Subject: Cart-towing robot for our line builders

Hello,

We supply handling modules to builders of packaging and assembly lines, who fit them into their own plants. They want an indoor robot that fetches wheeled carts by itself. We expect to sell 100 a year.

It must couple to the carts that are already there, unaltered. Each has a cross bar of 20 to 25 mm square tube, with its underside 140 to 390 mm above the floor. Carts weigh up to 600 kg on the level and 250 kg on ramps of up to 5 degrees. The coupling itself must bear a pull of 590 N. Some customers will instead bolt a load carrier on top, with 250 kg in all, over the same ramps. Our carriers take four M8 screws, 240 x 100 mm apart. We can set the load forward or back on them, and a carrier that hides your stop button must be able to bring its own.

Aisles are narrow: at most 660 mm wide and 750 mm long without a cart, and it must turn on the spot. Keep it under 120 kg for our lifting table. It should drive at about 2 m/s alone and at least 1 m/s with a cart, and stop within 3 m when towing, even on the ramp and without motor power. It will be assessed to ISO 3691-4.

Floors are smooth and dry; IP20 will do. A shift is 8 hours, a sixth of it spent towing. It charges on flush floor pads, whose 180 mm square receiver must hang within 35 mm of the floor.

We can pay 18,000 euro each, and 15,000 euro once for all tooling. Your sheet-metal and machine shop would build it; hardened moulds are out of reach at this number, and two fitters do all the assembly.

Regards,
Purchasing, handling modules

## Design

**What the carts and ramps ask for**

I budget 90 kg for the base robot and about 12 kg for the hitch. Starting a 600 kg cart at 0.3 m/s², with 2% rolling resistance, takes 702 × (0.3 + 0.196) = 348 N. Towing 250 kg up 5 degrees takes 352 × 9.81 × (0.087 + 0.020) = 370 N. The 590 N is a strength load for the hitch. At a friction of 0.6, pulling it would need 983 N on the tyres, nearly the whole robot's weight.

A flat robot that drives under the cart loses at once: the lowest bar leaves 140 mm, and even lying on its side the 110 mm thick battery, on a floor 47 up, would reach 157. So the robot backs up to the cart and pulls from outside.

**Weight on the drive wheels**

Two driven side wheels turn the robot on the spot. A single steered drive wheel at the nose would need two motors as well, and it would stand where a cart's pull takes weight away. Two swivel castors carry the nose. The centre of mass lies about 20 ahead of the axle, and the castors, when trailing, touch 230 ahead. They take 1,000 × 20 / 230 = 87 N, and the tyres keep about 915 N. That gives 550 N of grip at 0.6, without ballast that would use up the mass limit.

The bumper is a solid steel bar for this reason too: about 6 kg at 270 ahead gives 16 N m of the 20 N m that hold the nose down.

Two more castors guard the tail. On the floor they would take weight from the tyres, so they hang 5 clear on sprung plungers. At the foot of a ramp the tail sinks by 184 × sin 5° = 16, which uses 11 of their 13 mm of travel.

**Motors that fit between the wheels**

The frame leaves 177 from its centre to each side plate. A servo with brake and encoder is 150 long, so in line with the axle only 27 would remain for a reducer. Each motor therefore stands upright on a right-angle 32:1 gearbox.

A wheel gets 1.27 × 32 × 0.92 = 37.4 N m, or 368 N of pull for both on 406 mm tyres. At 3,000 rpm the robot drives at 1.99 m/s. Two 6205 bearings in a turned housing carry each wheel, and the tyre's middle lies only 7.5 outside the middle of the outer one.

**A hitch that reaches out and folds flat**

With the hitch turned 65 degrees, the far corner of a tyre lies up to 273 from the yaw axis, measured along the hitch. A hook on a plain vertical mast, 160 from that axis, would drive the cart's bar into the tyre. An arm that always reaches far enough would break the length limit.

Four links, 240 long, solve both. They hang plumb when stowed, so the robot is 661 long. As they rise they swing outward, and the hook stands 326 from the axis at the lowest bar. One actuator with 86 of travel raises the hook by 322.

The hook passes under the bar, rises behind it, and a jaw presses the bar against it. The jaw's actuator gives 3,800 × 34 / 108 = 1.2 kN at the pads. Both actuators lock themselves, so the grip holds without power.

Yaw needs no motor, which saves money: the cart swings the column, a spring draws it straight afterwards, and a 4 N m brake holds it.

**Pulling without lifting the nose**

Of the 348 N, the cart takes 600 × 0.496 = 298 N. On a bar 260 high this pull acts about 244 up and gives 73 N m, against the 20 N m that hold the nose down. So the gripper rides on a rail that leans 25 degrees forward and has no spring. It can pass force only square to itself. At that bar the pitch axis is 530 behind the axle, and 244 / tan 25° = 523, so the pull aims at the foot of the tyres. The price is that the pull takes 0.47 of itself off their load. On the highest bar, 298 × (0.374 − 0.466 × 0.521) = 39 N m still lifts the nose onto the sprung tail castors; if they yield too far on the ramp, they need stiffer springs.

The 7 degrees of pitch each way suit a ramp's foot and crest, where the bar also moves 530 × sin 5° = 46 against the robot, or 51 along the rail. Of the 70 mm of float, 50 is free at the foot, which is 1 short, but at a crest only 20, and less on the lowest bar, so the cart still levers the robot there.

**Carrying 250 kg over the axle**

Four M14 posts in the 8 mm deck have the M8 threads in their heads. Sunk, they end at 463, level with the covers; screwed up by 30 they stand 7 above the console. Fixed posts would stick out whenever the robot tows.

The load's centre must stand 110 ahead of the axle. If it is 200 above the posts, the combined centre is 552 up, and the robot rocks back at 290,000 / 552 = 525 N. The brakes give 473 N, and with the gears' friction up to 473 / 0.92 = 514 N. With the load only 100 ahead, 265,000 / 552 = 480 N would rock it. Even at 110 only 2% is left, so the brakes' real torque must be measured before the place is fixed. A higher load centre makes this worse: for every 10 that it rises, the load must stand another 1.5 forward. At peak torque the drives could give 2 × 100 / 0.203 = 985 N, so with a load the controller lets them push and brake no harder than the wheel brakes do.

**Frame and skin without moulds**

The frame is laser-cut S235, welded in a jig. It needs no tooling beyond that and takes threads directly. Injection-moulded covers would use up the tooling money, so the curved cheeks and mudguards are vacuum-formed ABS, which asks for draft and generous edges. The hood is flat sheet, bent hot over a form. Console, tower and camera housing are printed in PA12. The wheels are sand-cast A356, with the seats turned. The lighter hitch pieces are laser-cut or milled aluminium; the plates of its column and gripper are S355.

**Power, stopping and cables**

The battery holds 48 × 21 = 1,008 Wh. At 100 W standing and 250 W towing for a sixth of the time, the mean is 125 W. The floor plate is 42 up, and the 14 mm charging coil under it hangs at 28.

Each motor's brake holds 1.5 N m and closes when power fails: 2 × 1.5 × 32 / 0.203 = 473 N. I limit towing to 1.2 m/s. Down the ramp, 250 kg and the robot push with 301 N, so they slow at 0.49 m/s² and stop in 1.47 m, plus 0.36 m for 0.3 s of reaction. Stop button and scanner act through a two-channel safety controller, and a socket on the tower puts a carrier's own button in series.

Most power cables run low and most signal cables high. The hitch's leads leave through a grommet and hang in a free bow that takes up the swing.

**Building and servicing**

The frame comes first, then floor electrics, nose, hubs and gearmotors, battery and electronics plate. The hitch is pinned together on the bench and stands in its lower bearing before the bridge closes over it. Deck, covers and wheels follow. To change the battery, the hood comes off first, then the electronics plate and the strap under it. Fuses open from outside, and the brakes' hand releases lie behind two rear covers.

**Check against the brief**

- Size: met, 598 of 660 wide and 661 of 750 long. Turning on the spot: met.
- Mass: met at an estimated 102 kg of 120; to be weighed.
- Bars: met, 137 to 390 high and up to 30 square. A full lift takes 86 / 2.5 = 34 s, which I accept for a cheap self-locking actuator.
- 600 kg on the level: 348 N of the drives' 368 N. Grip falls to an estimated 370 N on the lowest bar, so it is to be tested.
- 250 kg towed up 5 degrees: 370 N is just over the rated pull, and the motors' short-term peak covers it. Grip on the highest bar is only about 389 N; to be tested. The ramp's foot and crest: missed, as the float is too short.
- 590 N on the hitch: to be tested. The lift actuator sees an estimated 3,010 N of its 4,500 N push. When the brakes give 514 N, a 600 kg cart pushes the hook with 514 × 600 / 702 = 439 N and pulls the actuator with 3,010 / 590 × 439 = 2,240 N of 2,500 N. That is thin, so a full brake stop on the lowest bar is to be tested. Backing a blocked cart at peak torque would overload it, so the controller limits the drives' push in reverse to 400 N, or 2,040 N on the actuator, and lets them brake a cart no harder than the wheel brakes do.
- 250 kg carried on the level: missed. Rolling evenly, each front castor takes 64 kg of its 70 kg rolling load, but the tray's notches already come close to yield at 59 kg by estimate. The brakes' 514 N add 514 × 552 / 230 / 2 = 617 N, or 63 kg, to each castor, which the tray doesn't bear. Front castors and tray must bear at least 64 + 63 = 127 kg a side, and more under a higher load centre; this may cost ground clearance.
- 250 kg carried down 5 degrees: missed. Each front castor takes 101 kg, and the tray is overloaded with it. The stronger castors and tray must cover this too. Going up takes the same 370 N as with a cart.
- Carrier's screws and stop button: met, four M8 at 240 × 100 and the socket on the tower.
- Speed: met, 1.99 m/s alone and 1.2 m/s towing.
- Stopping: 1.83 m by the brakes. On the highest bar the tyres slide first, at an estimated 2.4 m; to be tested.
- Shift: to be tested. 1,008 / 125 = 8 h holds only if the robot stands still whenever it isn't towing, so empty runs need a charge in between. Towing without a pause gives 4 h.
- Charging height: met, 28 of 35.
- IP20: to be tested. ISO 3691-4: not shown; the safety functions' performance levels are to be worked out.
- Price, tooling and the two fitters' hours: not costed, which must be done before release. Formed covers, sand-cast wheels, laser-cut plates and the undriven yaw serve them.

**Next steps**

These are still open:

1. Size the front castors and tray for 127 kg a side, and for more if a load's centre stands over 200 above the posts. The model that follows doesn't have them yet, and until then the robot isn't released to carry loads.
2. Test the lift actuator in a full brake stop with 600 kg. Until then the robot isn't released to tow.
3. Give the rail 2 × 51 = 102 of float, and the lift room to sink under the lowest bar. The model lacks both, so towing over ramps isn't released either.

design.py (build123d, millimetres) builds the pieces and their assembly, and ends with product, the parts list, where each made piece names the folder of its shop programs. Its other words: bodies: what moves as one, the first standing still; joins: how the copies of a body hold; joints: a tree, each at 0 in the pose drawn; stops: copies that meet at the end of a range; loops: pins that close a linkage; couples: gears, screws, belts and cables; rolls: how it runs on the floor; springs: their two ends; cables: drawn only; order: each copy with the way it comes from, and how far; show: about six seconds of the product at work; along: threaded on before the wire is fixed; carries: the load of its use; yearly: how many are made in a year; spec: the ratings, loads, sizes and flows of such a product; drives: what moves each axis; tools: tool points with their payload; unit: two parts of one bought reducer or screw; tolerances: datums, sizes and fits that matter, by piece. Part 1 of 4:

FILE: design.py
"""Autonomous cart-towing robot: two driven wheels, four castors and a swinging, lifting tow gripper."""
import functools
import math

from build123d import *

# The origin is on the floor under the axle; the nose points to -y, and +x is the robot's left.

# Threads
PITCH = {3: 0.5, 4: 0.7, 5: 0.8, 6: 1, 8: 1.25, 10: 1.5}
CLEAR = {3: 3.4, 4: 4.5, 5: 5.5, 6: 6.6, 8: 9, 10: 11}
SUNK = 2.24  # ISO 10642 head over thread diameter
WASHER = {8: (8.4, 16, 1.6), 10: (10.5, 20, 2)}  # ISO 7089: bore, outside and thickness
LEAD_IN = 0.5
TIGHT = 0.02  # on bearing seats and keys

# Frame
HALF = 177  # centre to the inside of a side plate
PLATE, WALL, BAR = 5, 3, 8  # steel thicknesses
SIDE_X = HALF + PLATE
BELLY_Z = 42
FLOOR_Z = BELLY_Z + PLATE
SIDE_FRONT_Y, SIDE_TOP_Z = -178, 452
FRONT_WALL_Y = -168
BULKHEAD_Y, BULKHEAD_TOP_Z = -237, 296
REAR_Y = 103
BEAM_W, BEAM_Z = 40, 411
BEAM_Y = REAR_Y - BEAM_W / 2
LEDGE_L, LEDGE_W, LEDGE_PITCH = 140, 22, 55
LEDGE_X = HALF - LEDGE_W / 2
LOW_LEDGE, HIGH_LEDGE = (-125, 240), (-25, 440)  # middle y and top z
DECK_T, DECK_FRONT_Y, DECK_BACK_Y = 8, -100, 95
DECK_Z = HIGH_LEDGE[1] + DECK_T
LOAD_Y, LOAD_PITCH, LOAD_CENTRE_Y = -35, (240, 100), -110  # a full load stands so far ahead of the axle that the brakes can't rock it back
LOAD_THREAD, LOAD_TAP, LOAD_STOP_TAP, LOAD_SOCKET, LOAD_HEAD_D, LOAD_RISE, LOAD_POST_HOLE = (14, 1.5), 22, 17, (10, 6), 16, 30, 17
SERVICE_AT, SERVICE = (101, 317), (78, 110)  # an opening in the rear wall each side of the hitch

# Drive; lengths along the axle count outward from the side plate's outer face
TYRE_R, TYRE_W, TRACK = 203, 84, 514
AXLE_Z = TYRE_R
WHEEL_MID = TRACK / 2 - SIDE_X
RIM_R, RIM_W, LIP_T = 156, 82, 6
SEAT_R, BAND_T, TYRE_PRESS = 152.5, 2.5, 0.3  # the 305 seat of a press-on tyre, whose band is a thousandth smaller
BARREL_R, MOUTH_R = 145, 147
DISC_BACK, DISC_FACE, HUB_FACE, RECESS_FLOOR = 105, 113, 96, 108
RECESS_R, FACE_R, BOSS_R = 52, 148, 60
FIELD_IN, FIELD_OUT, FIELD_DEPTH, FIELD_CORNER, SPOKE_W, SPOKES = 70, 144, 3, 4.5, 94, 3
WHEEL_PHASE, WHEEL_PCD, WHEEL_SCREWS = 3, 54, 6
PILOT_D, PILOT_L = 20, 5
HUB_BEARING = (25, 52, 15)  # 6205-2RS
HUB_SEATS = (12, 60)
HUB_FLANGE_D, HUB_FLANGE_T, HUB_NOSE_D, HUB_L, HUB_LIP_D = 124, 10, 70, 78, 44
HUB_SPIGOT_D, HUB_SPIGOT_L, HUB_PCD = 72, 4.5, 100
CIRCLIP_D, CIRCLIP_T, CIRCLIP_GROOVE = 55, 2, 2.15  # DIN 472 for a 52 bore
SHAFT_FLANGE_D, SHAFT_FLANGE_T, SHAFT_COLLAR_D, SHAFT_TAP = 72, 14, 32, 15
SHAFT_END_D, SHAFT_END, SHAFT_THREAD, SHAFT_RELIEF = 22, -52, -1.5, 3
NUT_D, NUT_PITCH, NUT_T, NUT_ACROSS = 24, 1.5, 12, 36  # thin hexagon nut; a 36 box spanner passes over the shaft and down the bore
SHAFT_KEY, SHAFT_KEY_AT, SHAFT_KEY_DEPTH = (6, 6, 40), -28, 3.5  # DIN 6885 A
RATIO, MOTOR_NM, MOTOR_PEAK_NM, MOTOR_RPM, GEAR_YIELD = 32, 1.27, 3.8, 3000, 0.92
MOTOR_IN, MOTOR_UP, MOTOR_PCD = 114, 70, 70
MOTOR_L, MOTOR_BRAKE_L, MOTOR_ENCODER_L = 92, 36, 22
MOTOR_SOCKETS = (35, 103, 137)  # power, brake and encoder, above the flange
MOTOR_SHAFT_D, MOTOR_KEY, MOTOR_KEY_AT, MOTOR_KEY_DEPTH = 14, (5, 5, 16), -19, 3

# Skin
NOSE_Y, KNEE_Z, KNEE_R, SLOPE, TOP_Z = -251, 339, 40, 40, 463
BROW_Y = NOSE_Y + (TOP_Z - KNEE_Z) / math.tan(math.radians(SLOPE))
NAPE_Y, BACK_SLOPE, BACK_Y = 130, 52, 165
SKIRT_Z, HEM_Z = 196, 178  # lower edges above the bumper, and behind it
CHEEK_IN, CHEEK_WALL, CHEEK_EDGE_R, CHEEK_INSIDE_R, FACET, DRAFT = 149, 4.2, 5, 2, 9, 1.5
CHEEK_X = SIDE_X + CHEEK_WALL
STRIP_X, STRIP_W, STRIP_DEPTH, STRIP_LEAD_Z, STRIP_HOLE, RIM_BEVEL = 165, 13, 2, 206, 6, 2
ARCH_R, ARCH_SCREW_R, ARCH_SCREWS = 150, 168, (-86, -50, -18, 20)  # degrees from the top
GUARD_R, GUARD_X, GUARD_WALL, GUARD_SHOULDER = 211, 287, 3.4, 28
GUARD_BACK_Y, GUARD_FULL, GUARD_CORNER = 120, (-72, 10), 105
HOOD_HALF, HOOD_T, HOOD_Y, HOOD_Z, SEAM_Z, HOOD_BROW_R = 147, 4, -245, 462, 308, 12
HOOD_TAIL_Z, TAB_X = 422, 100
PANEL_T, PANEL_TOP_Z, PANEL_EDGE, TONGUE_Z, SLOT_L, SLOT_W = 8, 300, 1, 316, 140, 2.5
CONSOLE_HALF, CONSOLE_FOOT_Y, CONSOLE_BROW_Y, CONSOLE_Z, SHELL = 52, -96, -68, 486, 3
TOWER_HALF, TOWER_FRONT_Y, TOWER_BACK_Y, TOWER_LOW_Z, TOWER_CORNER = 100, 118, 234, 426, 20
STOP_Y, BEACON_Y, AERIAL_X, AERIAL_H = 61, 195, 86, 94
STOP_HOLE, AERIAL_HOLE = 22.3, 6.5  # 22 mm control station, RP-SMA bulkhead
RESET_AT, RESET_HOLE, SOCKET_AT, SOCKET_HOLE = (-62, 168), 16.2, (62, 168), 16.2
COVER_T, COVER, COVER_PITCH, FAN_PITCH = 3, (90, 138), (64, 124), 50  # rear covers

# Bumper
BUMPER_Y, BUMPER_LOW_Z, BUMPER_Z, BUMPER_EDGE, TRIM_T = -305, 168, 195, 2, 3
BUMPER_FRONT = ((215, -301, 160), (262, -293, 20), (274, -277))  # the swept end
NOTCH_HALF, NOTCH_Z, NOTCH_Y = 61, 178, -294
ROLLER_AT, ROLLER_D, ROLLER_W, ROLLER_BORE, EAR_R = (274, -250), 50, 20, 12, 16
TRIM_SCREWS = ((74, -294), (111, -293), (181, -291), (247, -285), (74, -254), (118, -254))
LUG_SCREWS = ((232, -272), (232, -250))
BUZZER_X, BUZZER_D, BUZZER_L, BUZZER_DEPTH, BUZZER_Z = 147, 16, 18, 22, 183
BUZZER_LEAD, GROMMET_RELIEF = (6.5, 50), (17, 2)
POD_HALF, POD_Y, POD_Z, POD_R, POD_SCREW = 60, -300, 211, 12, (12, -257)
CAMERA, CAMERA_Y, CAMERA_Z, CAMERA_PITCH, WINDOW, WINDOW_EDGE = (90, 25, 25), -293, 194, 45, (84, 20), 1.5

# Tray
TRAY_Y, TRAY_Z, TRAY_LOW_Z, TRAY_BACK_Y, TRAY_EAR_Y = -296, 121, 70, -170, -50
SLIT_X, PATCH_X, FASCIA_Z, FASCIA_SCREW_X = 78, 125, 96, 62
PATCH_TOP_Z, PATCH_R, GAUGE = 107, 2, (72, 24)  # at least two thicknesses under the bend
TRAY_BOLTS, TRAY_SHIM, TRAY_RELIEF = ((-166, 100), (-130, 100), (-62, 100)), 1, 6
TRAY_HALF = HALF - TRAY_SHIM
CLINCH = {4: (5.4, 7.9, 2), 6: (8.7, 11, 4)}  # shank, body and height of a self-clinching nut
CASTOR_AT, CASTOR_D, CASTOR_TRAIL, CASTOR_SWIVEL = (155, -252), 50, 22, (44, 18)
CASTOR_BLOCK, BLOCK_SCREW = (30, 76), (9, 29)
SCANNER_Z, SCANNER_SIDE, SCANNER_D = 84, 106, 86
SCANNER_Y = FRONT_WALL_Y - WALL - SCANNER_SIDE / 2
BRACKET, BRACKET_PITCH = (148, 32), 128  # the scanner's plate

# Sprung anti-tip castors at the tail hang clear of a level floor, so that the drive wheels keep the weight; heights count from the top of the castor
TAIL_AT, TAIL_GAP, TAIL_TRAVEL, TAIL_SWIVEL = (160, 162), 5, 13, 90
TAIL_Z = TRAY_LOW_Z + TAIL_GAP
TAIL_W, TAIL_REACH, TAIL_TOP, TAIL_SCREW_Y, TAIL_SCREW_HEIGHTS = 34, 45, 95, -34, (27, 83)
PLUNGER_BUSH, PLUNGER_COLLAR, PLUNGER_TAP = (20, 23, 21.5, 30, 1.5), (22.6, 5), 18  # a bush: bore, outside, length, flange and its thickness
TAIL_SPRING, TAIL_SPRING_SEAT, TAIL_SPRING_BORE = (1.6, 15, 24, 130, 65), 26, 16  # a spring: wire, outside, coils, free and fitted length; 75 to 90 N, so that it holds the tail against the rated pull and gives way in a dip
TAIL_LOW = TAIL_TRAVEL + PLUNGER_BUSH[4]
PLUNGER_L = TAIL_TRAVEL + PLUNGER_BUSH[2] + PLUNGER_COLLAR[1]
TAIL_BORE_TOP = PLUNGER_L + TAIL_TRAVEL + 2

# Hitch column; u counts rearward from the yaw axis
YAW_Y, YAW_SWING = 181, 65  # the swing ends before the hitch or a cart's bar reaches a tyre, at any height
YAW_BEARING = (20, 42, 12)  # 6004-2RS
YAW_FLANGE_D, YAW_FLANGE_T, YAW_SPIGOT_D, YAW_SPIGOT_L, YAW_PCD, YAW_LIP_D = 88, 9, 50, 7, 72, 36
COLLAR_D, COLLAR_T, BLOCK_T, BLOCK_U, BLOCK_SCREWS_U, BLOCK_DOWELS_U = 26, 3, 16, (-64, 18), (-44, -18), (-57, 10)
BRIDGE_Z = BEAM_Z + BAR
BRAKE_Z = BRIDGE_Z + YAW_FLANGE_T
BRAKE_L, BRAKE_BORE, BRAKE_KEY, BRAKE_KEY_AT, BRAKE_KEY_DEPTH, ENCODER_BORE = 42.3, 14, (5, 5, 16), 15, 3, 8
COLUMN_LOW_Z = BELLY_Z + YAW_SPIGOT_L + COLLAR_T
COLUMN_TOP_Z = BRIDGE_Z - YAW_SPIGOT_L - COLLAR_T
BRIDGE_HALF, BRIDGE_BACK_U, DOWEL_D, DOWEL_SEAT = 80, 48, 6, 9
BUFFER, BUFFER_AT, BUFFER_PITCH, BUFFER_TAP = (40, 25, 20), (80, 398), 24, 8  # yaw buffers on the rear wall: width, depth and height, x and z
WING_U, WING_W, WING_R, POST_R = (26, 42), 16, 6.5, 54  # the column head's wings; the centring spring's post lies POST_R ahead of the yaw axis
YAW_SPRING, YAW_SPRING_Z, YAW_ANCHOR_Y, SPRING_NECK, SPRING_SLOT, POST_STUDS = (1.6, 12, 50, 98, 142), 78, -6, 6, (90, 18), (4, 12)  # 52 to 93 N

# Lift; stowed, the links hang plumb, so that the hook reaches far back even at the lowest bar
GAP, SHIM = 56, 1  # between the hitch's plates, and on the upper stub
LINK_L, LINK_W, LINK_STOWED, LINK_RAISED, LINK_STEP = 240, 22, -90, 20, (28, 44)
LOW_TIP, LIFT_FOOT_U, LIFT_STEP = (12, 82), -35, (31, 43)  # the lower links' pin, and the actuator's two
PIN_D, PIN_PLAY, PIN_HEAD, PIN_GROOVE, PIN_END = 10, 0.05, (14, 2), (8, 1.05), 2  # DIN 6799 clip 8
LINK_BUSH, SLIDER_BUSH = (10, 12, 9, 18, 1), (18, 20, 17, 26, 1)
EYE_W, EYE_ROOM, SLEEVE_SEAT_D, SLEEVE_BORE = 20, 20.5, 14, 10.1
SLEEVE_D = SLIDER_BUSH[0] - PIN_PLAY
LIFT_STROKE, CLAMP_STROKE, ACTUATOR_L, ACTUATOR_ROD_D = 90, 20, 108, 20  # drawn in, an actuator measures its stroke plus this length
STOW_SWITCH, STOW_SWITCH_Z, STOW_GAP, STOW_HOLES = (40, 26, 12), 302, 0.6, (12, 26)  # it senses the left lower link: close, since that is aluminium, and near the pivot, where play counts least

# Float and pitch; from the lower links' pin, s counts up the rail and n rearward
# The rail has no spring and passes force only square to itself; it leans so far that a pull aims near the foot of the tyres, and the rated pull lifts the nose only on the highest bars
RAIL_TILT, FLOAT, PITCH_SWING = 25, 70, 7
RAIL, RAIL_WAIST, RAIL_PITCH, RAIL_TAP, RAIL_N, RAIL_LOW = (20, 17.5, 148), 14.6, 60, 10, 28, -50  # size 20 profile rail
CARRIAGE, CARRIAGE_BLOCK, CARRIAGE_GAP, CARRIAGE_PITCH, CARRIAGE_TAP = (44, 30, 77.5), 50.5, 4.6, (32, 36), 6
SPINE_N, NOTCH_N, RIB_N, CHANNEL_W, LUG_R, FORK_R, FORK_W = 20, 47, 54, 45, 12, 11, 40
SLIDER_FLOOR, SLIDER_TOP, HEEL_T, SLIDER_PLAY = 8, 16, 8, 0.5
PRONG_DROP = 2.5  # the fork's upper prong slopes down, so that it stays under a cart's bar through the whole pitch
PITCH_PIVOT, PITCH_BUSH, PITCH_LUG_R = (114, 54), (10, 20, 18.5, EYE_ROOM), 14  # bonded rubber bush: bore, outside, outer and inner length

# Gripper
FOOT_Z, FOOT_TOP_Z, HOOK_U, HOOK_T, HOOK_Z, HOOK_LIP, TIE_R, TIE_D = 40, 70, 160, 15, 122, (5, 10), 28, 12
JAW_PIVOT, JAW_R, JAW_OPEN, JAW_SWING, KNEE_ARM, KNEE_OPEN, CLAMP_TOP = (112, 191), 108, -95, 24, 35, 165, (76, 329)
LEVER_X, LEVER_T, LEVER_BOSS, LEVER_TIP, LEVER_KNEE = 18.5, 8, 36, 24, 22
JAW_D, JAW_MIDDLE_D, JAW_HALF, PAD_D, PAD_L = 14, 18, 58, 28, 20  # the pads stand proud of the levers

# Electrics
BATTERY, BATTERY_Y, CRADLE_T, CRADLE_H, MAT_T = (290, 110, 182), -101, 2, 32, 4  # it passes between the cheeks
BATTERY_Z = FLOOR_Z + CRADLE_T + MAT_T
STRAP_T, STRAP_Y, STRAP_PAD, STRAP_PAD_FREE, STRAP_PAD_X = 6, (-213, -84), (40, 30), 7, 125
POST_H, SHELF_HALF, SHELF_Y, SHELF_D, SHELF_T, SPACER_H = 10, 147, -140, 176, 4, 8
SHELF_Z = LOW_LEDGE[1] + STRAP_T + POST_H + SHELF_T
FOOT_T = 3.5  # mounting flange of the bought boxes
CHARGER_AT, IMU_AT, CONVERTER_AT, CONTACTORS_AT, RESISTOR_AT = (-96, 28), (0, 34), (144, 24), ((50, 20), (94, 20)), (66, -26)
BATTERY_PLUGS, PLUG_Y, PLUG_H, PLUG_SEAT = {"power": (-18, 30), "signal": (9, 18)}, -66, 16, 10  # x and width on the battery's top
COIL_AT, COIL_SIDE, COIL_T, COIL_FLANGE, COIL_PITCH, COIL_LEAD_Y = (0, -60), 180, 14, 5.5, 160, -30
SERVO_AT, SERVO_PITCH = (15, 335), (96, 76)
PC_AT, PC_SIDE = (-45, SHELF_Y), 170
ITX_HOLES = ((10.16, 6.35), (33.02, 163.83), (165.1, 6.35), (165.1, 163.83))  # mini-ITX holes C, F, H and J, from the socket edge and the slot edge
BOARD_AT, BOARD, BOARD_PITCH, BOARD_HOLE, BOARD_T = (94, -97), (100, 80), (92, 72), 3.2, 1.6
BOARD_PLUGS = {**{name: (k * 9.8 - 34, 33) for k, name in enumerate(("supply", "lift", "clamp", "yaw brake", "beacon", "left fan", "right fan", "buzzer"))},
               **{name: (k * 13 - 32, -33) for k, name in enumerate(("left strip", "right strip", "left floor", "right floor", "yaw encoder"))}, "bus": (-43, -4), "stop relay": (-35, 8)}
SAFETY_AT, SWITCH_AT = (68, -184), (110, -184)
REAR_CAMERA_AT, ISOLATOR_AT, FUSE_AT, GROMMET_AT = (-105, 232), (-95, 145), (94, 68), (0, 120)  # x and z on the rear wall
REAR_SCANNER_Z, REAR_SCANNER_DIP, REAR_SCANNER_PAD, REAR_SCANNER_PITCH, REAR_SCANNER_LEAD = 448, 10, 5, 44, (14, 11)  # on the tower's back, looking down over the hitch
FUSE_BOX = (62, 28, 27)


def cos(a):
    return math.cos(math.radians(a))


def sin(a):
    return math.sin(math.radians(a))


def tan(a):
    return math.tan(math.radians(a))


def ring(d, count, start=0):
    return [(d / 2 * cos(start + k * 360 / count), d / 2 * sin(start + k * 360 / count)) for k in range(count)]


def grid(a, b, at=(0, 0)):
    return [(at[0] + i * a / 2, at[1] + j * b / 2) for i in (1, -1) for j in (1, -1)]


def both(points):
    return [(s * p[0], *p[1:]) for s in (1, -1) for p in points]


def moved(points, by):
    return [(x + by[0], y + by[1]) for x, y in points]


def polar(centre, r, angle):
    return centre[0] + r * cos(angle), centre[1] + r * sin(angle)


def swung(point, angle, about=(0, 0)):
    a, b = point[0] - about[0], point[1] - about[1]
    return about[0] + a * cos(angle) - b * sin(angle), about[1] + a * sin(angle) + b * cos(angle)


def link_tip(root, angle=LINK_STOWED):
    return polar(root, LINK_L, angle)


def on_rail(n, s):
    return swung((LOW_TIP[0] + n, LOW_TIP[1] + s), RAIL_TILT, LOW_TIP)


def off_rail(u, z):
    return swung((u - LOW_TIP[0], z - LOW_TIP[1]), -RAIL_TILT)


def knee(shut=0):
    return polar(JAW_PIVOT, KNEE_ARM, KNEE_OPEN + shut)


# The hitch's pivots as (u, z)
LOW_ROOT = polar(LOW_TIP, -LINK_L, LINK_STOWED)
HIGH_ROOT, HIGH_TIP = moved([LOW_ROOT, LOW_TIP], LINK_STEP)
LIFT_FOOT, LIFT_ROOT = (LIFT_FOOT_U, LOW_TIP[1]), (LIFT_FOOT_U, LOW_ROOT[1])  # the actuator's lower pin, and the middle of its arc
LIFT_TOP, = moved([LIFT_ROOT], LIFT_STEP)
TIE, KNEE, JAW = polar(PITCH_PIVOT, TIE_R, 0), knee(), polar(JAW_PIVOT, JAW_R, JAW_OPEN)
LIFT_STOWED, LIFT_RAISED = (math.dist(LIFT_TOP, link_tip(LIFT_ROOT, angle)) for angle in (LINK_STOWED, LINK_RAISED))
CLAMP_OPEN, CLAMP_SHUT = math.dist(CLAMP_TOP, KNEE), math.dist(CLAMP_TOP, knee(JAW_SWING))
CHEEK_OUT = GAP / 2 + BAR  # outer face of the carrier, and of the column and gripper plates
LINK_X = CHEEK_OUT + 0.2 + LINK_BUSH[4]
# Each pin has end play for the rolling tolerance of the plates that it holds
GRIPS = {"pivot": 2 * (LINK_X + BAR) + 1.2, "cross": 2 * CHEEK_OUT + 0.8, "knee": 2 * (LEVER_X + LEVER_T) + 0.6, "fork": FORK_W + 0.4}
RAIL_S, CARRIAGE_S = RAIL_LOW + RAIL[2] / 2, RAIL_LOW + (RAIL[2] - FLOAT) / 2
STOW_U = LOW_TIP[0] - LINK_W / 2 - STOW_GAP

# Hole patterns that two pieces share
ARCH_HOLES = [(ARCH_SCREW_R * sin(a), AXLE_Z + ARCH_SCREW_R * cos(a)) for a in ARCH_SCREWS]
BUMPER_HOLES = both([(92, BUZZER_Z), (128, BUZZER_Z)])
PANEL_HOLES = grid(250, 66, (0, 247))
SCANNER_HOLES, BRACKET_HOLES = grid(80, 17, (0, SCANNER_Z + 16.5)), both([(BRACKET_PITCH / 2, SCANNER_Z + BRACKET[1] / 2)])
REAR_CAMERA_HOLES, FUSE_HOLES = moved(both([(CAMERA_PITCH / 2, 0)]), REAR_CAMERA_AT), moved(both([(FUSE_BOX[0] / 2 + 8, 0)]), FUSE_AT)
TAIL_HOLES = [(TAIL_AT[1] + TAIL_SCREW_Y, TAIL_Z + z) for z in TAIL_SCREW_HEIGHTS]
COVERS_AT = both([SERVICE_AT])
COVER_HOLES = [p for at in COVERS_AT for p in grid(*COVER_PITCH, at)]
FAN_HOLES = [p for at in COVERS_AT for p in grid(FAN_PITCH, FAN_PITCH, at)]
BUFFER_HOLES = both(moved(both([(BUFFER_PITCH / 2, 0)]), BUFFER_AT))
BRIDGE_HOLES, BRIDGE_DOWELS = both([(20, BEAM_Y), (60, BEAM_Y)]), both([(40, BEAM_Y)])
TOWER_HOLES = both([(70, 138), (70, 196)])
CONSOLE_HOLES = both([(38, -52), (38, 14)])
YAW_HOLES, BRAKE_HOLES = ring(YAW_PCD, 3, 90), ring(YAW_PCD, 3, 30)
DECK_HOLES = grid(2 * LEDGE_X, 2 * LEDGE_PITCH, (0, HIGH_LEDGE[0]))
HOOD_HOLES, LOAD_HOLES = grid(240, 110, (0, 20)), grid(*LOAD_PITCH, (0, LOAD_Y))
STRAP_HOLES, SHELF_HOLES = both([(LEDGE_X, LOW_LEDGE[0] - k * LEDGE_PITCH) for k in (0, 1)]), grid(276, 58, (0, -176))
CRADLE_HOLES = grid(240, 60, (0, BATTERY_Y))
COIL_HOLES = grid(COIL_PITCH, COIL_PITCH, COIL_AT)
BEACON_HOLES = both([(26, BEACON_Y)])
FEET = {"charger": grid(132, 90), "imu": [(0, 22), (0, -22)], "converter": [(0, 56), (0, -56)],
        "contactor": [(0, 25), (0, -25)], "resistor": both([(32, 0)]), "safety": [(0, 36), (0, -36)], "switch": [(0, 36), (0, -36)]}
FLOOR_HOLES = [p for kind, at in (("charger", CHARGER_AT), ("imu", IMU_AT), ("converter", CONVERTER_AT), ("resistor", RESISTOR_AT), *(("contactor", c) for c in CONTACTORS_AT)) for p in moved(FEET[kind], at)]
BOX_HOLES = moved(FEET["safety"], SAFETY_AT) + moved(FEET["switch"], SWITCH_AT)
PC_HOLES = [(PC_SIDE / 2 - a, PC_SIDE / 2 - b) for a, b in ITX_HOLES]
BOARD_HOLES = moved(PC_HOLES, PC_AT) + grid(*BOARD_PITCH, BOARD_AT)
COLUMN_BLOCKS_Z = (COLUMN_LOW_Z + BLOCK_T / 2, COLUMN_TOP_Z - BLOCK_T / 2)
COLUMN_SCREWS, COLUMN_DOWELS = ([(u, z) for z in COLUMN_BLOCKS_Z for u in row] for row in (BLOCK_SCREWS_U, BLOCK_DOWELS_U))
RAIL_HOLES, CARRIAGE_HOLES = [(0, RAIL_S + k * RAIL_PITCH) for k in (-1, 0, 1)], grid(*CARRIAGE_PITCH, (0, CARRIAGE_S))
SWITCH_HOLES = [(STOW_U - back, STOW_SWITCH_Z) for back in STOW_HOLES]
CAMERA_LEAD = (38, 187)  # x and z of the camera's cable in the bulkhead
LEAD_HOLE, LEAD_HOLES = 14, [CAMERA_LEAD, (BUZZER_X, BUZZER_Z), *both([(STRIP_X - 2, STRIP_LEAD_Z)])]

UP, DOWN = (Align.CENTER, Align.CENTER, Align.MIN), (Align.CENTER, Align.CENTER, Align.MAX)
CUT = Mode.SUBTRACT


def facing(y):
    """A sketch plane across the robot at y: its axes are x and z, and it extrudes toward the nose."""
    return Plane.XZ.offset(-y)


def outline(*corners):
    """A polygon; a third number rounds that corner."""
    if sum(a[0] * b[1] - a[1] * b[0] for a, b in zip(corners, corners[1:] + corners[:1])) < 0:
        corners = corners[::-1]
    with BuildSketch(mode=Mode.PRIVATE) as shape:
        Polygon(*[c[:2] for c in corners], align=None)
        for c in corners:
            if len(c) > 2 and c[2]:
                fillet(shape.vertices().sort_by_distance((c[0], c[1], 0))[0], c[2])
    return shape.sketch


def symmetric(*half):
    return outline(*half, *[(-c[0], *c[1:]) for c in half[::-1]])


def inset(points, depths):
    """A run of straights, each moved to its right by its own depth."""
    ways = [(Vector(*b[:2]) - Vector(*a[:2])).normalized() for a, b in zip(points, points[1:])]
    rights = [Vector(w.Y, -w.X) for w in ways]
    out = [Vector(*points[0][:2]) + rights[0] * depths[0]]
    for p, a, b, da, db in zip(points[1:], rights, rights[1:], depths, depths[1:]):
        det = a.X * b.Y - a.Y * b.X
        out.append(Vector(*p[:2]) + Vector(da * b.Y - db * a.Y, db * a.X - da * b.X) / det)
    out.append(Vector(*points[-1][:2]) + rights[-1] * depths[-1])
    return [(v.X, v.Y) for v in out]


def folded(points, t):
    """The section of a sheet whose outside runs clockwise through points, each corner with its outer radius."""
    inner = [(*q, p[2] - t) if len(p) > 2 else q for p, q in zip(points, inset(points, [t] * (len(points) - 1)))]
    return outline(*points, *inner[::-1])


def holes(points, d):
    with Locations(*points):
        Circle(d / 2, mode=CUT)


def window(x0, x1, y0, y1, r=0, mode=CUT):
    with Locations(((x0 + x1) / 2, (y0 + y1) / 2)):
        RectangleRounded(abs(x1 - x0), abs(y1 - y0), r, mode=mode) if r else Rectangle(abs(x1 - x0), abs(y1 - y0), mode=mode)


def block(x0, x1, y0, y1, z0, z1, mode=Mode.ADD):
    with Locations(((x0 + x1) / 2, (y0 + y1) / 2, (z0 + z1) / 2)):
        Box(abs(x1 - x0), abs(y1 - y0), abs(z1 - z0), mode=mode)


def disc(d, z0, z1, at=((0, 0),), mode=Mode.ADD):
    with Locations(*[(x, y, min(z0, z1)) for x, y in at]):
        Cylinder(d / 2, abs(z1 - z0), align=UP, mode=mode)


def seat(point, normal):
    """A place on a face, with z out of it."""
    return Plane(point, z_dir=normal).location


def bore(places, d, depth, mode=CUT):
    with Locations(*places):
        Cylinder(d / 2, depth, align=DOWN, mode=mode)


def tapped(places, d, depth):
    """A blind thread, and its core hole three pitches deeper."""
    bore(places, d, depth)
    bore(places, core_drill(d), depth + 3 * PITCH[d])


def core_drill(d):
    return round(d - PITCH[d] + 0.01, 1)


def countersunk(places, d, depth):
    with Locations(*places):
        CounterSinkHole(CLEAR[d] / 2, SUNK * d / 2, depth, 90)


def lead_in(places, d):
    """Chamfers the mouths of bores."""
    with Locations(*places):
        Cone(d / 2, d / 2 + LEAD_IN, LEAD_IN, align=DOWN, mode=CUT)


def turned(section):
    """Revolves (radius, z) corners about z."""
    revolve(Plane.XZ * outline(*section), Axis.Z)


def keyway(key, depth, shaft_d, z):
    extrude(Plane.YZ.offset(shaft_d / 2) * Pos(0, z) * stadium(key[2], key[0] - TIGHT, 90), -depth, mode=CUT)


def stadium(length, width, rotation=0):
    with BuildSketch(mode=Mode.PRIVATE) as shape:
        SlotOverall(length, width, rotation=rotation)
    return shape.sketch


def elbow(corner, outward, along, length, t):
    """A quarter bend of inner radius t that leaves a level sheet's face at corner; along x outward is the side that it turns to."""
    with BuildSketch(mode=Mode.PRIVATE) as quarter:
        with Locations((0, 2 * t)):
            Circle(2 * t)
            Circle(t, mode=CUT)
        Rectangle(2 * t, 2 * t, align=(Align.MIN, Align.MIN), mode=Mode.INTERSECT)
    extrude(Plane(corner, outward, along) * quarter.sketch, length / 2, both=True)


# ---------------------------------------------------------------- frame

def make_floor_plate():
    # Floor with the tongue for the hitch's lower bearing
    with BuildPart() as floor:
        with BuildSketch(Plane.XY.offset(BELLY_Z)):
            add(symmetric((HALF, FRONT_WALL_Y - 6), (HALF, REAR_Y + 6), (90, REAR_Y + 6, 20), (38, YAW_Y + 50, 36)))
            holes([(0, YAW_Y)], YAW_SPIGOT_D + 0.2)
            holes([(x, YAW_Y - y) for x, y in YAW_HOLES] + COIL_HOLES + CRADLE_HOLES, 5)
            holes(FLOOR_HOLES, 4)
            holes([(0, COIL_LEAD_Y)], 20)
            holes([(0, YAW_ANCHOR_Y)], 8)
            window(-64, 64, BATTERY_Y - 44, BATTERY_Y + 44, 10)  # the cradle and the charger close these windows
            window(CHARGER_AT[0] - 46, CHARGER_AT[0] + 4, CHARGER_AT[1] - 44, CHARGER_AT[1] + 44, 10)
        extrude(amount=PLATE)
    return floor.part


def make_side_plate():
    with BuildPart() as side:
        with BuildSketch(Plane.YZ):
            knee_z, ear_y, ear_low, ear_top = KNEE_Z - 7, TAIL_HOLES[0][0] + 14, TAIL_Z + TAIL_LOW, TAIL_Z + TAIL_TOP
            add(outline((SIDE_FRONT_Y, BELLY_Z, 3), (SIDE_FRONT_Y, BUMPER_LOW_Z, 6), (BULKHEAD_Y, BUMPER_LOW_Z), (BULKHEAD_Y, knee_z, 30),
                        (BULKHEAD_Y + (SIDE_TOP_Z - knee_z) / tan(SLOPE), SIDE_TOP_Z, 10), (REAR_Y + 6, SIDE_TOP_Z, 6), (REAR_Y + 6, ear_top + 30, 20),
                        (ear_y, ear_top, 12), (ear_y, ear_low, 12), (REAR_Y + 6, ear_low, 5), (REAR_Y + 6, BELLY_Z, 3)))
            holes([(0, AXLE_Z)], HUB_SPIGOT_D + 0.2)
            holes(moved(ring(HUB_PCD, 4), (0, AXLE_Z)), 6)
            holes(moved(ring(HUB_PCD, 4, 45), (0, AXLE_Z)), CLEAR[8])
            holes(TRAY_BOLTS, CLEAR[6])
            holes(ARCH_HOLES, 5)
            holes(grid(*SERVO_PITCH, SERVO_AT), 4)
            holes(TAIL_HOLES, CLEAR[8])
            add(outline((-215, 265, 10), (-215, 320, 10), (-120, 400, 10), (-100, 400, 8), (-160, 305, 30), (-172, 265, 10)), mode=CUT)  # saves weight
        extrude(amount=PLATE)
    return side.part


def make_front_wall():
    # Stands behind the scanner and folds forward to the foot of the bulkhead
    with BuildPart() as wall:
        with BuildSketch(Plane.YZ):
            add(folded([(BULKHEAD_Y + PLATE, BUMPER_LOW_Z + WALL), (FRONT_WALL_Y + WALL, BUMPER_LOW_Z + WALL, 2 * WALL), (FRONT_WALL_Y + WALL, FLOOR_Z)], WALL))
        extrude(amount=HALF, both=True)
        with BuildSketch(facing(FRONT_WALL_Y + WALL)):
            for s in (1, -1):
                window(s * (HALF - 26), s * (HALF + 10), TRAY_LOW_Z - 3, TRAY_Z + 2, 3, Mode.ADD)  # the tray's ears and cables pass here
            with Locations(*SCANNER_HOLES):  # room for the heads behind the scanner's plate
                Circle(5.5)
            with Locations(*BRACKET_HOLES):
                Circle(CLINCH[6][0] / 2)
        extrude(amount=WALL, mode=CUT)
    return wall.part


def make_bulkhead():
    # Carries the bumper and the front panel
    with BuildPart() as bulkhead:
        with BuildSketch(facing(BULKHEAD_Y + PLATE)):
            window(-HALF, HALF, BUMPER_LOW_Z, BULKHEAD_TOP_Z, mode=Mode.ADD)
            window(-100, 100, 212, 278, 12)
            holes(BUMPER_HOLES, CLEAR[6])
            holes(PANEL_HOLES, CLEAR[4])
            holes(LEAD_HOLES, LEAD_HOLE)
        extrude(amount=PLATE)
    return bulkhead.part


def make_rear_wall():
    with BuildPart() as wall:
        with BuildSketch(facing(REAR_Y)):
            window(-HALF, HALF, FLOOR_Z, BEAM_Z - BAR, mode=Mode.ADD)
            with Locations(*COVERS_AT):
                RectangleRounded(*SERVICE, 6, mode=CUT)
            holes(COVER_HOLES + FUSE_HOLES, CLINCH[4][0])
            holes(REAR_CAMERA_HOLES, CLEAR[3])
            holes([(REAR_CAMERA_AT[0] + CAMERA_LEAD[0], REAR_CAMERA_AT[1])], 12)
            with Locations(FUSE_AT):
                RectangleRounded(FUSE_BOX[0] + 1, FUSE_BOX[1] + 1, 2, mode=CUT)
            with Locations((0, YAW_SPRING_Z)):
                SlotOverall(*SPRING_SLOT, mode=CUT)
            holes(BUFFER_HOLES, CLEAR[4])
            holes([ISOLATOR_AT], STOP_HOLE)
            holes([GROMMET_AT], 20)
        extrude(amount=WALL)
    return wall.part


def make_rear_beam():
    # Takes the tow load from the bridge
    with BuildPart() as beam:
        with BuildSketch(Plane.XY.offset(BEAM_Z - BAR)):
            window(-HALF, HALF, REAR_Y - BEAM_W, REAR_Y, mode=Mode.ADD)
            holes(BRIDGE_HOLES, 8)
            holes(BRIDGE_DOWELS, DOWEL_D - TIGHT)
        extrude(amount=BAR)
    return beam.part


def make_ledge():
    with BuildPart() as ledge:
        with BuildSketch():
            Rectangle(LEDGE_W, LEDGE_L)
            holes([(0, k * LEDGE_PITCH) for k in (-1, 0, 1)], 6)
        extrude(amount=-BAR)
    return ledge.part


def make_deck():
    # Ties the side plates and carries the four load posts
    with BuildPart() as deck:
        with BuildSketch(Plane.XY.offset(DECK_Z)):
            window(-HALF + 1, HALF - 1, DECK_FRONT_Y, DECK_BACK_Y, 4, Mode.ADD)
            holes(DECK_HOLES, CLEAR[6])
            holes(HOOD_HOLES, 5)
            holes(LOAD_HOLES, LOAD_THREAD[0])
            window(-50, 50, STOP_Y - 35, STOP_Y + 23, 10)  # stop button and the tower's cables
            window(-85, 85, LOAD_Y - 30, LOAD_Y + 25, 15)
        extrude(amount=-DECK_T)
    return deck.part


LOAD_POST_L, LOAD_SHANK_L = TOP_Z + LOAD_RISE - HIGH_LEDGE[1], DECK_T + LOAD_RISE
LOAD_RELIEF = (LOAD_THREAD[0] - 2.3, 3)  # DIN 76 thread relief


def load_post_section():
    r, head, c = LOAD_THREAD[0] / 2, LOAD_HEAD_D / 2, 1
    return [(0, 0), (r - c, 0), (r, c), (r, LOAD_SHANK_L), (head, LOAD_SHANK_L), (head, LOAD_POST_L - c), (head - c, LOAD_POST_L), (0, LOAD_POST_L)]


def make_load_post():
    # Sunk level with the cheeks for towing, its head locks on the deck; a hex key runs it up past the console until the washer on its foot locks under the deck, and a load carrier bolts to its M8 thread
    with BuildPart() as post:
        turned(load_post_section())
        disc(LOAD_HEAD_D, LOAD_SHANK_L - LOAD_RELIEF[1], LOAD_SHANK_L, mode=CUT)
        disc(LOAD_RELIEF[0], LOAD_SHANK_L - LOAD_RELIEF[1], LOAD_SHANK_L)
        tapped([seat((0, 0, 0), (0, 0, -1))], 8, LOAD_STOP_TAP)
        tapped([Pos(0, 0, LOAD_POST_L)], 8, LOAD_TAP)
        hex_socket(LOAD_SOCKET[0], LOAD_POST_L, LOAD_SOCKET[1])
    return post.part


def make_tail_housing():
    # Guides a tail castor's plunger and seats its spring; either side lies on a side plate
    with BuildPart() as housing:
        with BuildSketch(Plane.XY.offset(TAIL_LOW)):
            Circle(TAIL_W / 2)
            add(symmetric((TAIL_W / 2, 0), (TAIL_W / 2, -TAIL_REACH, 3)))
        extrude(amount=TAIL_TOP - TAIL_LOW)
        disc(PLUNGER_BUSH[1], TAIL_LOW, TAIL_BORE_TOP, mode=CUT)
        disc(TAIL_SPRING_BORE, TAIL_LOW, TAIL_SPRING_SEAT + TAIL_SPRING[4], mode=CUT)
        lead_in([seat((0, 0, TAIL_LOW), (0, 0, -1))], PLUNGER_BUSH[1])
        bore([seat((TAIL_W / 2, TAIL_SCREW_Y, z), (1, 0, 0)) for z in TAIL_SCREW_HEIGHTS], 8, TAIL_W)
    return housing.part


def plunger_section():
    r, big, collar, c = (PLUNGER_BUSH[0] - PIN_PLAY) / 2, PLUNGER_COLLAR[0] / 2, PLUNGER_L - PLUNGER_COLLAR[1], LEAD_IN
    return [(0, 0), (r - c, 0), (r, c), (r, collar), (big, collar), (big, PLUNGER_L), (0, PLUNGER_L)]


def make_tail_plunger():
    # Its collar rests on the bush and holds the castor clear of a level floor
    with BuildPart() as plunger:
        turned(plunger_section())
        disc(TAIL_SPRING_BORE, TAIL_SPRING_SEAT, PLUNGER_L, mode=CUT)
        disc(core_drill(10), 0, TAIL_SPRING_SEAT, mode=CUT)
        disc(10, 0, PLUNGER_TAP, mode=CUT)
    return plunger.part


def coil_spring(wire, outer, coils, free, fitted):
    with BuildPart() as spring:
        disc(outer, 0, fitted)
        disc(outer - 2 * wire, 0, fitted, mode=CUT)
    return spring.part


def make_tail_spring():
    return coil_spring(*TAIL_SPRING)


# ---------------------------------------------------------------- tray and bumper

def make_tray():
    r = 2 * WALL  # outer bend radius
    flat_x, flat_y, web_z = TRAY_HALF - r, TRAY_Y + r, TRAY_Z - r
    with BuildPart() as tray:
        with BuildSketch(Plane.XY.offset(TRAY_Z)):
            window(-flat_x, flat_x, flat_y, TRAY_BACK_Y, mode=Mode.ADD)
            holes(both([(flat_x, flat_y)]), r)  # corner reliefs
            holes(both([(SLIT_X, flat_y)]), WALL)
            with Locations((0, SCANNER_Y + 50)):
                SlotCenterToCenter(100, SCANNER_D + 4, rotation=90, mode=CUT)
            holes(both([CASTOR_AT]), CLEAR[8])
            holes(both(moved([(BLOCK_SCREW[0], s * BLOCK_SCREW[1]) for s in (1, -1)], CASTOR_AT)), CLEAR[5])
        extrude(amount=-WALL)
        elbow((0, flat_y, TRAY_Z), (0, -1, 0), (1, 0, 0), 2 * (flat_x - WALL), WALL)
        with BuildSketch(facing(TRAY_Y + WALL)):
            add(symmetric((flat_x - WALL, web_z), (flat_x - WALL, web_z - 1), (TRAY_HALF, web_z - 1), (TRAY_HALF, TRAY_LOW_Z, 2)))
            window(-GAUGE[0] / 2, GAUGE[0] / 2, FASCIA_Z - GAUGE[1] / 2, FASCIA_Z + GAUGE[1] / 2, 1)
            for s in (1, -1):
                window(s * (SLIT_X - WALL / 2), s * PATCH_X, TRAY_LOW_Z - 5, PATCH_TOP_Z, PATCH_R + 0.4)
            holes(both([(SLIT_X, web_z)]), WALL)  # the slits end here, so the fascia stays one beam between the castors
            holes(both([(SLIT_X - 3, FASCIA_Z)]), 10)
        extrude(amount=WALL)
        for s in (1, -1):
            block(s * SLIT_X - WALL / 2, s * SLIT_X + WALL / 2, TRAY_Y, flat_y, web_z, TRAY_Z, CUT)  # three wide
            elbow((s * flat_x, (flat_y + WALL + TRAY_BACK_Y) / 2, TRAY_Z), (s, 0, 0), (0, s, 0), TRAY_BACK_Y - flat_y - WALL, WALL)
            with BuildSketch(Plane.YZ.offset(s * (TRAY_HALF - WALL / 2))):
                add(outline((flat_y + WALL, web_z), (flat_y + WALL, web_z - 1), (TRAY_Y + WALL + 0.4, web_z - 1), (TRAY_Y + WALL + 0.4, TRAY_LOW_Z),
                            (TRAY_EAR_Y, TRAY_LOW_Z, 5), (TRAY_EAR_Y, web_z - 1, 5), (TRAY_BACK_Y, web_z - 1), (TRAY_BACK_Y, web_z)))
                holes([(TRAY_BACK_Y + TRAY_RELIEF / 2, web_z - 1)], TRAY_RELIEF)  # rounds the corner where the ear leaves the bend
                holes(TRAY_BOLTS, CLINCH[6][0])
            extrude(amount=WALL / 2, both=True)
        countersunk([seat((s * FASCIA_SCREW_X, TRAY_Y, FASCIA_Z), (0, -1, 0)) for s in (1, -1)], 4, WALL)
    return tray.part


def make_tray_shim():
    # Slides in from the front; its thickness is picked to suit the welded frame
    (front, z), *_, (back, _) = TRAY_BOLTS
    with BuildPart() as shim:
        with BuildSketch(Plane.YZ):
            window(front - 20, back + 8, z - 10, z + 10, 2, Mode.ADD)
            with Locations((back, z)):
                SlotCenterToCenter(2 * (back - front), CLEAR[6], mode=CUT)
        extrude(amount=TRAY_SHIM)
    return shim.part


def make_scanner_bracket():
    # Lets the scanner come off from the front
    with BuildPart() as bracket:
        with BuildSketch(facing(FRONT_WALL_Y)):
            window(-BRACKET[0] / 2, BRACKET[0] / 2, SCANNER_Z, SCANNER_Z + BRACKET[1], 4, Mode.ADD)
            holes(SCANNER_HOLES, CLEAR[5])
            holes(BRACKET_HOLES, CLEAR[6])
        extrude(amount=WALL)
    return bracket.part


CASTOR_BLOCK_H = TRAY_Z - WALL - TRAY_LOW_Z


def make_castor_block():
    with BuildPart() as part:
        with BuildSketch():
            with Locations((-1, 0)):
                RectangleRounded(*CASTOR_BLOCK, 3)
        extrude(amount=-CASTOR_BLOCK_H)
        tapped([Pos(0, 0, 0)], 8, 15)
        tapped([Pos(BLOCK_SCREW[0], s * BLOCK_SCREW[1], 0) for s in (1, -1)], 5, 11)
        tapped([seat((0, 0, -CASTOR_BLOCK_H), (0, 0, -1))], 10, 18)
    return part.part

def bumper_plan():
    with BuildSketch(mode=Mode.PRIVATE) as plan:
        add(symmetric((NOTCH_HALF, NOTCH_Y, 4.5), (NOTCH_HALF, BUMPER_Y, 3), *BUMPER_FRONT, (BUMPER_FRONT[-1][0], BULKHEAD_Y)))
        holes(both([ROLLER_AT]), ROLLER_D + 5)
    return plan.sketch


def make_bumper_bar():
    # Solid steel: it takes the knocks, and keeps the weight ahead of the axle
    with BuildPart() as bar:
        extrude(Plane.XY.offset(BUMPER_LOW_Z) * bumper_plan(), BUMPER_Z - BUMPER_LOW_Z)
        chamfer(bar.edges().group_by(Axis.Z)[-1], BUMPER_EDGE)
        block(-NOTCH_HALF, NOTCH_HALF, BUMPER_Y, BULKHEAD_Y, NOTCH_Z, BUMPER_Z, CUT)
        tapped([Pos(x, y, BUMPER_Z) for x, y in both(TRIM_SCREWS)], 5, 9)
        disc(3, BUMPER_LOW_Z, NOTCH_Z, both([POD_SCREW]), CUT)
        tapped([seat((x, y, BUMPER_LOW_Z), (0, 0, -1)) for x, y in both(LUG_SCREWS)], 5, 9)
        tapped([seat((x, BULKHEAD_Y, z), (0, 1, 0)) for x, z in BUMPER_HOLES], 6, 13)
        for y, way, (d, depth) in ((BUMPER_Y, 1, (BUZZER_D, BUZZER_DEPTH)), (BULKHEAD_Y, -1, GROMMET_RELIEF)):
            bore([seat((BUZZER_X, y, BUZZER_Z), (0, -way, 0))], d, depth)
            with Locations(seat((BUZZER_X, y + way * depth, BUZZER_Z), (0, way, 0))):
                Cone(d / 2, 0, d / 2 / tan(59), align=UP, mode=CUT)  # the drill's point
        bore([seat((BUZZER_X, BULKHEAD_Y, BUZZER_Z), (0, 1, 0))], *BUZZER_LEAD)  # the buzzer's lead
    return bar.part


def make_bumper_plate():
    x, y = ROLLER_AT
    with BuildPart() as plate:
        with BuildSketch():
            add(outline((NOTCH_HALF + 4, BUMPER_Y + 3, 2), *[(a - 1, b + 3, r) for a, b, r in BUMPER_FRONT[:2]], (x + EAR_R + 7, y + 5, EAR_R), (x + 2, y + EAR_R + 7, EAR_R),
                        (x - 36, y + 7, 40), (CHEEK_X + 3, y + 7), (CHEEK_X + 3, NOSE_Y - 2, 6), (CHEEK_IN - 4, NOSE_Y - 2, 5), (CHEEK_IN - 4, HOOD_Y - 1), (NOTCH_HALF + 4, HOOD_Y - 1, 2)))
            holes(TRIM_SCREWS, CLEAR[5])
            holes([ROLLER_AT], CLEAR[6])
        extrude(amount=TRIM_T / 2, both=True)
    return plate.part


def make_roller_lug():
    x, y = ROLLER_AT
    with BuildPart() as lug:
        with BuildSketch():
            add(outline((x - 52, y - 31, 4), (x - 1, y - 27, 8), (x + EAR_R + 7, y + 5, EAR_R), (x + 2, y + EAR_R + 7, EAR_R), (x - 52, y + 9, 4)))
            holes(LUG_SCREWS, CLEAR[5])
            holes([ROLLER_AT], CLEAR[6])
        extrude(amount=TRIM_T / 2, both=True)
    return lug.part


ROLLER_AXLE_L = BUMPER_Z - BUMPER_LOW_Z


def make_roller_axle():
    with BuildPart() as axle:
        disc(ROLLER_BORE - PIN_PLAY, 0, ROLLER_AXLE_L)
        chamfer(axle.edges().filter_by(GeomType.CIRCLE), LEAD_IN)
        disc(6, 0, ROLLER_AXLE_L, mode=CUT)
    return axle.part


def make_camera_housing():
    back, room_z = HOOD_Y - 1, CAMERA_Z + CAMERA[2] / 2 + 0.5
    wall_y = CAMERA_Y + CAMERA[1]
    with BuildPart() as pod:
        with BuildSketch(Plane.YZ):
            add(outline((POD_Y, BUMPER_LOW_Z), (POD_Y, POD_Z, POD_R), (back, POD_Z), (back, NOTCH_Z), (NOTCH_Y - 0.5, NOTCH_Z), (NOTCH_Y - 0.5, BUMPER_LOW_Z)))
        extrude(amount=POD_HALF, both=True)
        fillet([e for e in pod.edges() if abs(e.center().X) > POD_HALF - 0.1 and e.center().Z > NOTCH_Z + 1 and e.center().Y < back - 1], 3)
        block(-POD_HALF + 4, POD_HALF - 4, CAMERA_Y - 0.3, back, NOTCH_Z, room_z, CUT)
        block(-NOTCH_HALF, -POD_HALF + 4, NOTCH_Y - 4.5, NOTCH_Y, BUMPER_LOW_Z, NOTCH_Z, CUT)  # clears the bar's inside corners
        block(POD_HALF - 4, NOTCH_HALF, NOTCH_Y - 4.5, NOTCH_Y, BUMPER_LOW_Z, NOTCH_Z, CUT)
        block(-30, 30, wall_y, wall_y + 4, NOTCH_Z, room_z)  # the camera is screwed to this wall
        disc(10, NOTCH_Z, room_z, both([POD_SCREW]))
        disc(CLEAR[3], NOTCH_Z, POD_Z, both([POD_SCREW]), CUT)
        disc(6.2, NOTCH_Z + 18, POD_Z, both([POD_SCREW]), CUT)
        bore([seat((s * CAMERA_PITCH / 2, wall_y + 4, CAMERA_Z), (0, 1, 0)) for s in (1, -1)], CLEAR[3], 4)
        extrude(facing(CAMERA_Y) * Pos(0, CAMERA_Z) * stadium(*WINDOW), 10, mode=CUT)
        loft([facing(POD_Y + WINDOW_EDGE - k) * Pos(0, CAMERA_Z) * stadium(WINDOW[0] + 2 * k, WINDOW[1] + 2 * k) for k in (0, WINDOW_EDGE + 1)], ruled=True, mode=CUT)
    return pod.part


# ---------------------------------------------------------------- drive

def hub_housing_section():
    r, top, c = (HUB_BEARING[1] - TIGHT) / 2, HUB_SEATS[1] + HUB_BEARING[2], LEAD_IN
    return [(r + 1, -HUB_SPIGOT_L), (HUB_SPIGOT_D / 2 - c, -HUB_SPIGOT_L), (HUB_SPIGOT_D / 2, c - HUB_SPIGOT_L), (HUB_SPIGOT_D / 2, 0), (HUB_FLANGE_D / 2 - c, 0), (HUB_FLANGE_D / 2, c),
            (HUB_FLANGE_D / 2, HUB_FLANGE_T - c), (HUB_FLANGE_D / 2 - c, HUB_FLANGE_T), (HUB_NOSE_D / 2, HUB_FLANGE_T, 4), (HUB_NOSE_D / 2, HUB_L - 1), (HUB_NOSE_D / 2 - 1, HUB_L),
            (HUB_LIP_D / 2, HUB_L), (HUB_LIP_D / 2, top), (r, top), (r, 1 - HUB_SPIGOT_L)]


def make_hub_housing():
    with BuildPart() as housing:
        turned(hub_housing_section())
        disc(CIRCLIP_D, HUB_SEATS[0] - CIRCLIP_GROOVE, HUB_SEATS[0], mode=CUT)
        disc(CLEAR[6], 0, HUB_FLANGE_T, ring(HUB_PCD, 4), CUT)
        disc(CLEAR[8], 0, HUB_FLANGE_T, ring(HUB_PCD, 4, 45), CUT)
    return housing.part


SHAFT_NOSE = HUB_FACE + PILOT_L - 0.5


def hub_shaft_section():
    r, c, collar, back = HUB_BEARING[0] / 2, LEAD_IN, HUB_SEATS[1] + HUB_BEARING[2], HUB_FACE - SHAFT_FLANGE_T
    return [(0, SHAFT_END), (SHAFT_END_D / 2 - 1, SHAFT_END), (SHAFT_END_D / 2 - 0.01, SHAFT_END + 1), (SHAFT_END_D / 2 - 0.01, SHAFT_THREAD), (NUT_D / 2, SHAFT_THREAD + 1),
            (NUT_D / 2, SHAFT_RELIEF_Z + 1), (r, SHAFT_RELIEF_Z + 2), (r, collar),
            (SHAFT_COLLAR_D / 2, collar), (SHAFT_COLLAR_D / 2, back, 3), (SHAFT_FLANGE_D / 2 - c, back), (SHAFT_FLANGE_D / 2, back + c), (SHAFT_FLANGE_D / 2, HUB_FACE - c), (SHAFT_FLANGE_D / 2 - c, HUB_FACE),
            (PILOT_D / 2 - 0.02, HUB_FACE), (PILOT_D / 2 - 0.02, SHAFT_NOSE - 1), (PILOT_D / 2 - 1, SHAFT_NOSE), (0, SHAFT_NOSE)]


SHAFT_RELIEF_D, SHAFT_RELIEF_Z = NUT_D - 2.3, HUB_SEATS[0] - 1  # DIN 76 thread relief
SHAFT_SEAT_D = HUB_BEARING[0] + TIGHT / 2  # k5


def make_hub_shaft():
    with BuildPart() as shaft:
        turned(hub_shaft_section())
        disc(SHAFT_SEAT_D, SHAFT_RELIEF_Z, HUB_SEATS[1] + HUB_BEARING[2])
        disc(HUB_BEARING[0] + 1, SHAFT_RELIEF_Z, SHAFT_RELIEF_Z + SHAFT_RELIEF, mode=CUT)
        disc(SHAFT_RELIEF_D, SHAFT_RELIEF_Z, SHAFT_RELIEF_Z + SHAFT_RELIEF)
        disc(8, HUB_FACE - SHAFT_FLANGE_T, HUB_FACE, ring(WHEEL_PCD, WHEEL_SCREWS), CUT)
        tapped([Pos(0, 0, SHAFT_NOSE)], 8, SHAFT_TAP)
        keyway(SHAFT_KEY, SHAFT_KEY_DEPTH, SHAFT_END_D, SHAFT_KEY_AT)
    return shaft.part


SPACER_L, SPACER_BORE = HUB_SEATS[1] - HUB_SEATS[0] - HUB_BEARING[2], HUB_BEARING[0] + 0.2


def make_hub_spacer():
    with BuildPart() as spacer:
        disc(SHAFT_COLLAR_D, 0, SPACER_L)
        disc(SPACER_BORE, 0, SPACER_L, mode=CUT)
    return spacer.part


RIM_IN, RIM_OUT = WHEEL_MID - RIM_W / 2, WHEEL_MID + RIM_W / 2


def tyre_bed():
    """The tyre's seat, from its lead-in to the lip that it is pressed against."""
    return [(SEAT_R - 1, RIM_IN), (SEAT_R, RIM_IN + 3), (SEAT_R, RIM_OUT - LIP_T), (RIM_R, RIM_OUT - LIP_T)]


def pilot_bore():
    return [(PILOT_D / 2 + LEAD_IN, HUB_FACE), (PILOT_D / 2, HUB_FACE + LEAD_IN), (PILOT_D / 2, HUB_FACE + PILOT_L)]


def wheel_face():
    return [(RIM_R, RIM_OUT - 1), (RIM_R - 1, RIM_OUT), (FACE_R + 1, RIM_OUT), (FACE_R - 2, DISC_FACE), (RECESS_R + 1, DISC_FACE), (RECESS_R - 1, RECESS_FLOOR), (0, RECESS_FLOOR)]


def wheel_inside():
    # As cast, with draft
    return [(BOSS_R, HUB_FACE), (BOSS_R + 25, DISC_BACK, 20), (BARREL_R, DISC_BACK, 8), (MOUTH_R, RIM_IN)]


def wheel_field():
    """One of the sunk fields between the spokes, about +x."""
    with BuildSketch(mode=Mode.PRIVATE) as field:
        Circle(FIELD_OUT)
        Circle(FIELD_IN, mode=CUT)
        apex = SPOKE_W / 2 / sin(180 / SPOKES)
        Polygon((apex, 0), (apex + 300 * cos(180 / SPOKES), -300 * sin(180 / SPOKES)), (apex + 300 * cos(180 / SPOKES), 300 * sin(180 / SPOKES)), align=None, mode=Mode.INTERSECT)
        fillet(field.vertices().filter_by(lambda v: abs(v.Y) > 1), FIELD_CORNER)
    return field.sketch


def make_wheel():
    with BuildPart() as wheel:
        turned([(0, HUB_FACE + PILOT_L), *pilot_bore()[::-1], *wheel_inside(), *tyre_bed(), *wheel_face()])
        with BuildSketch(Plane.XY.offset(DISC_FACE)):
            with PolarLocations(0, SPOKES):
                add(wheel_field())
        extrude(amount=-FIELD_DEPTH, mode=CUT)
        countersunk([Pos(x, y, RECESS_FLOOR) for x, y in ((0, 0), *ring(WHEEL_PCD, WHEEL_SCREWS))], 8, RECESS_FLOOR - HUB_FACE)
    return wheel.part


# ---------------------------------------------------------------- skin

def cheek_line(front=0, rest=0, low=HEM_Z - 20):
    """The cheek's outline in y and z, set in by front along nose and slope, and by rest elsewhere."""
    line = inset([(NOSE_Y, low), (NOSE_Y, KNEE_Z), (BROW_Y, TOP_Z), (NAPE_Y, TOP_Z), (BACK_Y, TOP_Z - (BACK_Y - NAPE_Y) * tan(BACK_SLOPE)), (BACK_Y, low)], [front, front, rest, rest, rest])
    line[1] += (KNEE_R - front,)
    return line


@functools.cache
def cheek_body(wall=0):
    """The left cheek's solid form, less wall all over; it runs on past the trimmed rim and skirt."""
    r = wall + CHEEK_INSIDE_R if wall else CHEEK_EDGE_R
    facet_x = CHEEK_X - FACET - r * tan(22.5)
    with BuildPart(mode=Mode.PRIVATE) as body:
        for x, facet in ((CHEEK_IN - 12, 0), (facet_x, 0), (CHEEK_X - r, CHEEK_X - r - facet_x)):
            lean = r + (x - STRIP_X) * tan(DRAFT)
            with BuildSketch(Plane.YZ.offset(x)):
                add(outline(*cheek_line(lean + facet, lean, HEM_Z - 10 + lean - r)))
        loft(ruled=True)
        offset(amount=r - wall, kind=Kind.ARC)
    return body.part


CHEEK_NOTCH = ((NOSE_Y - 15, SKIRT_Z), (BULKHEAD_Y + 3, SKIRT_Z, 6.5), (BULKHEAD_Y + 3, HEM_Z - 15), (NOSE_Y - 15, HEM_Z - 15))  # clears the bumper


def make_left_cheek():
    with BuildPart() as cheek:
        add(cheek_body())
        add(cheek_body(CHEEK_WALL), mode=CUT)
        block(CHEEK_IN, CHEEK_X + 1, NOSE_Y - 5, BACK_Y + 5, HEM_Z, TOP_Z + 5, Mode.INTERSECT)
        extrude(Plane.YZ * outline(*CHEEK_NOTCH), CHEEK_X, mode=CUT)
        with BuildSketch(Plane.YZ.offset(STRIP_X)):
            a, b = cheek_line(-3, -5), cheek_line(STRIP_DEPTH, -5)
            add(outline(*a[:3], *b[2::-1]))
        extrude(amount=STRIP_W / 2, both=True, mode=CUT)
        for x, depth in ((CHEEK_IN - 1, RIM_BEVEL + 1), (CHEEK_IN + RIM_BEVEL + 1, -1)):  # the bevel toward the hood
            with BuildSketch(Plane.YZ.offset(x)):
                add(outline(*cheek_line(-3, -5)[:3], *cheek_line(depth, -5)[2::-1]))
        loft(ruled=True, mode=CUT)
        with BuildSketch(Plane.YZ.offset(CHEEK_X)):  # hidden by the mudguard
            with Locations((0, AXLE_Z)):
                Circle(ARCH_R)
            with Locations(*ARCH_HOLES):
                Circle(CLEAR[5] / 2)
        extrude(amount=-CHEEK_WALL - 1, mode=CUT)
        bore([seat((STRIP_X, NOSE_Y, STRIP_LEAD_Z), (0, -1, 0))], STRIP_HOLE, 8)  # the strip's lead
    return cheek.part
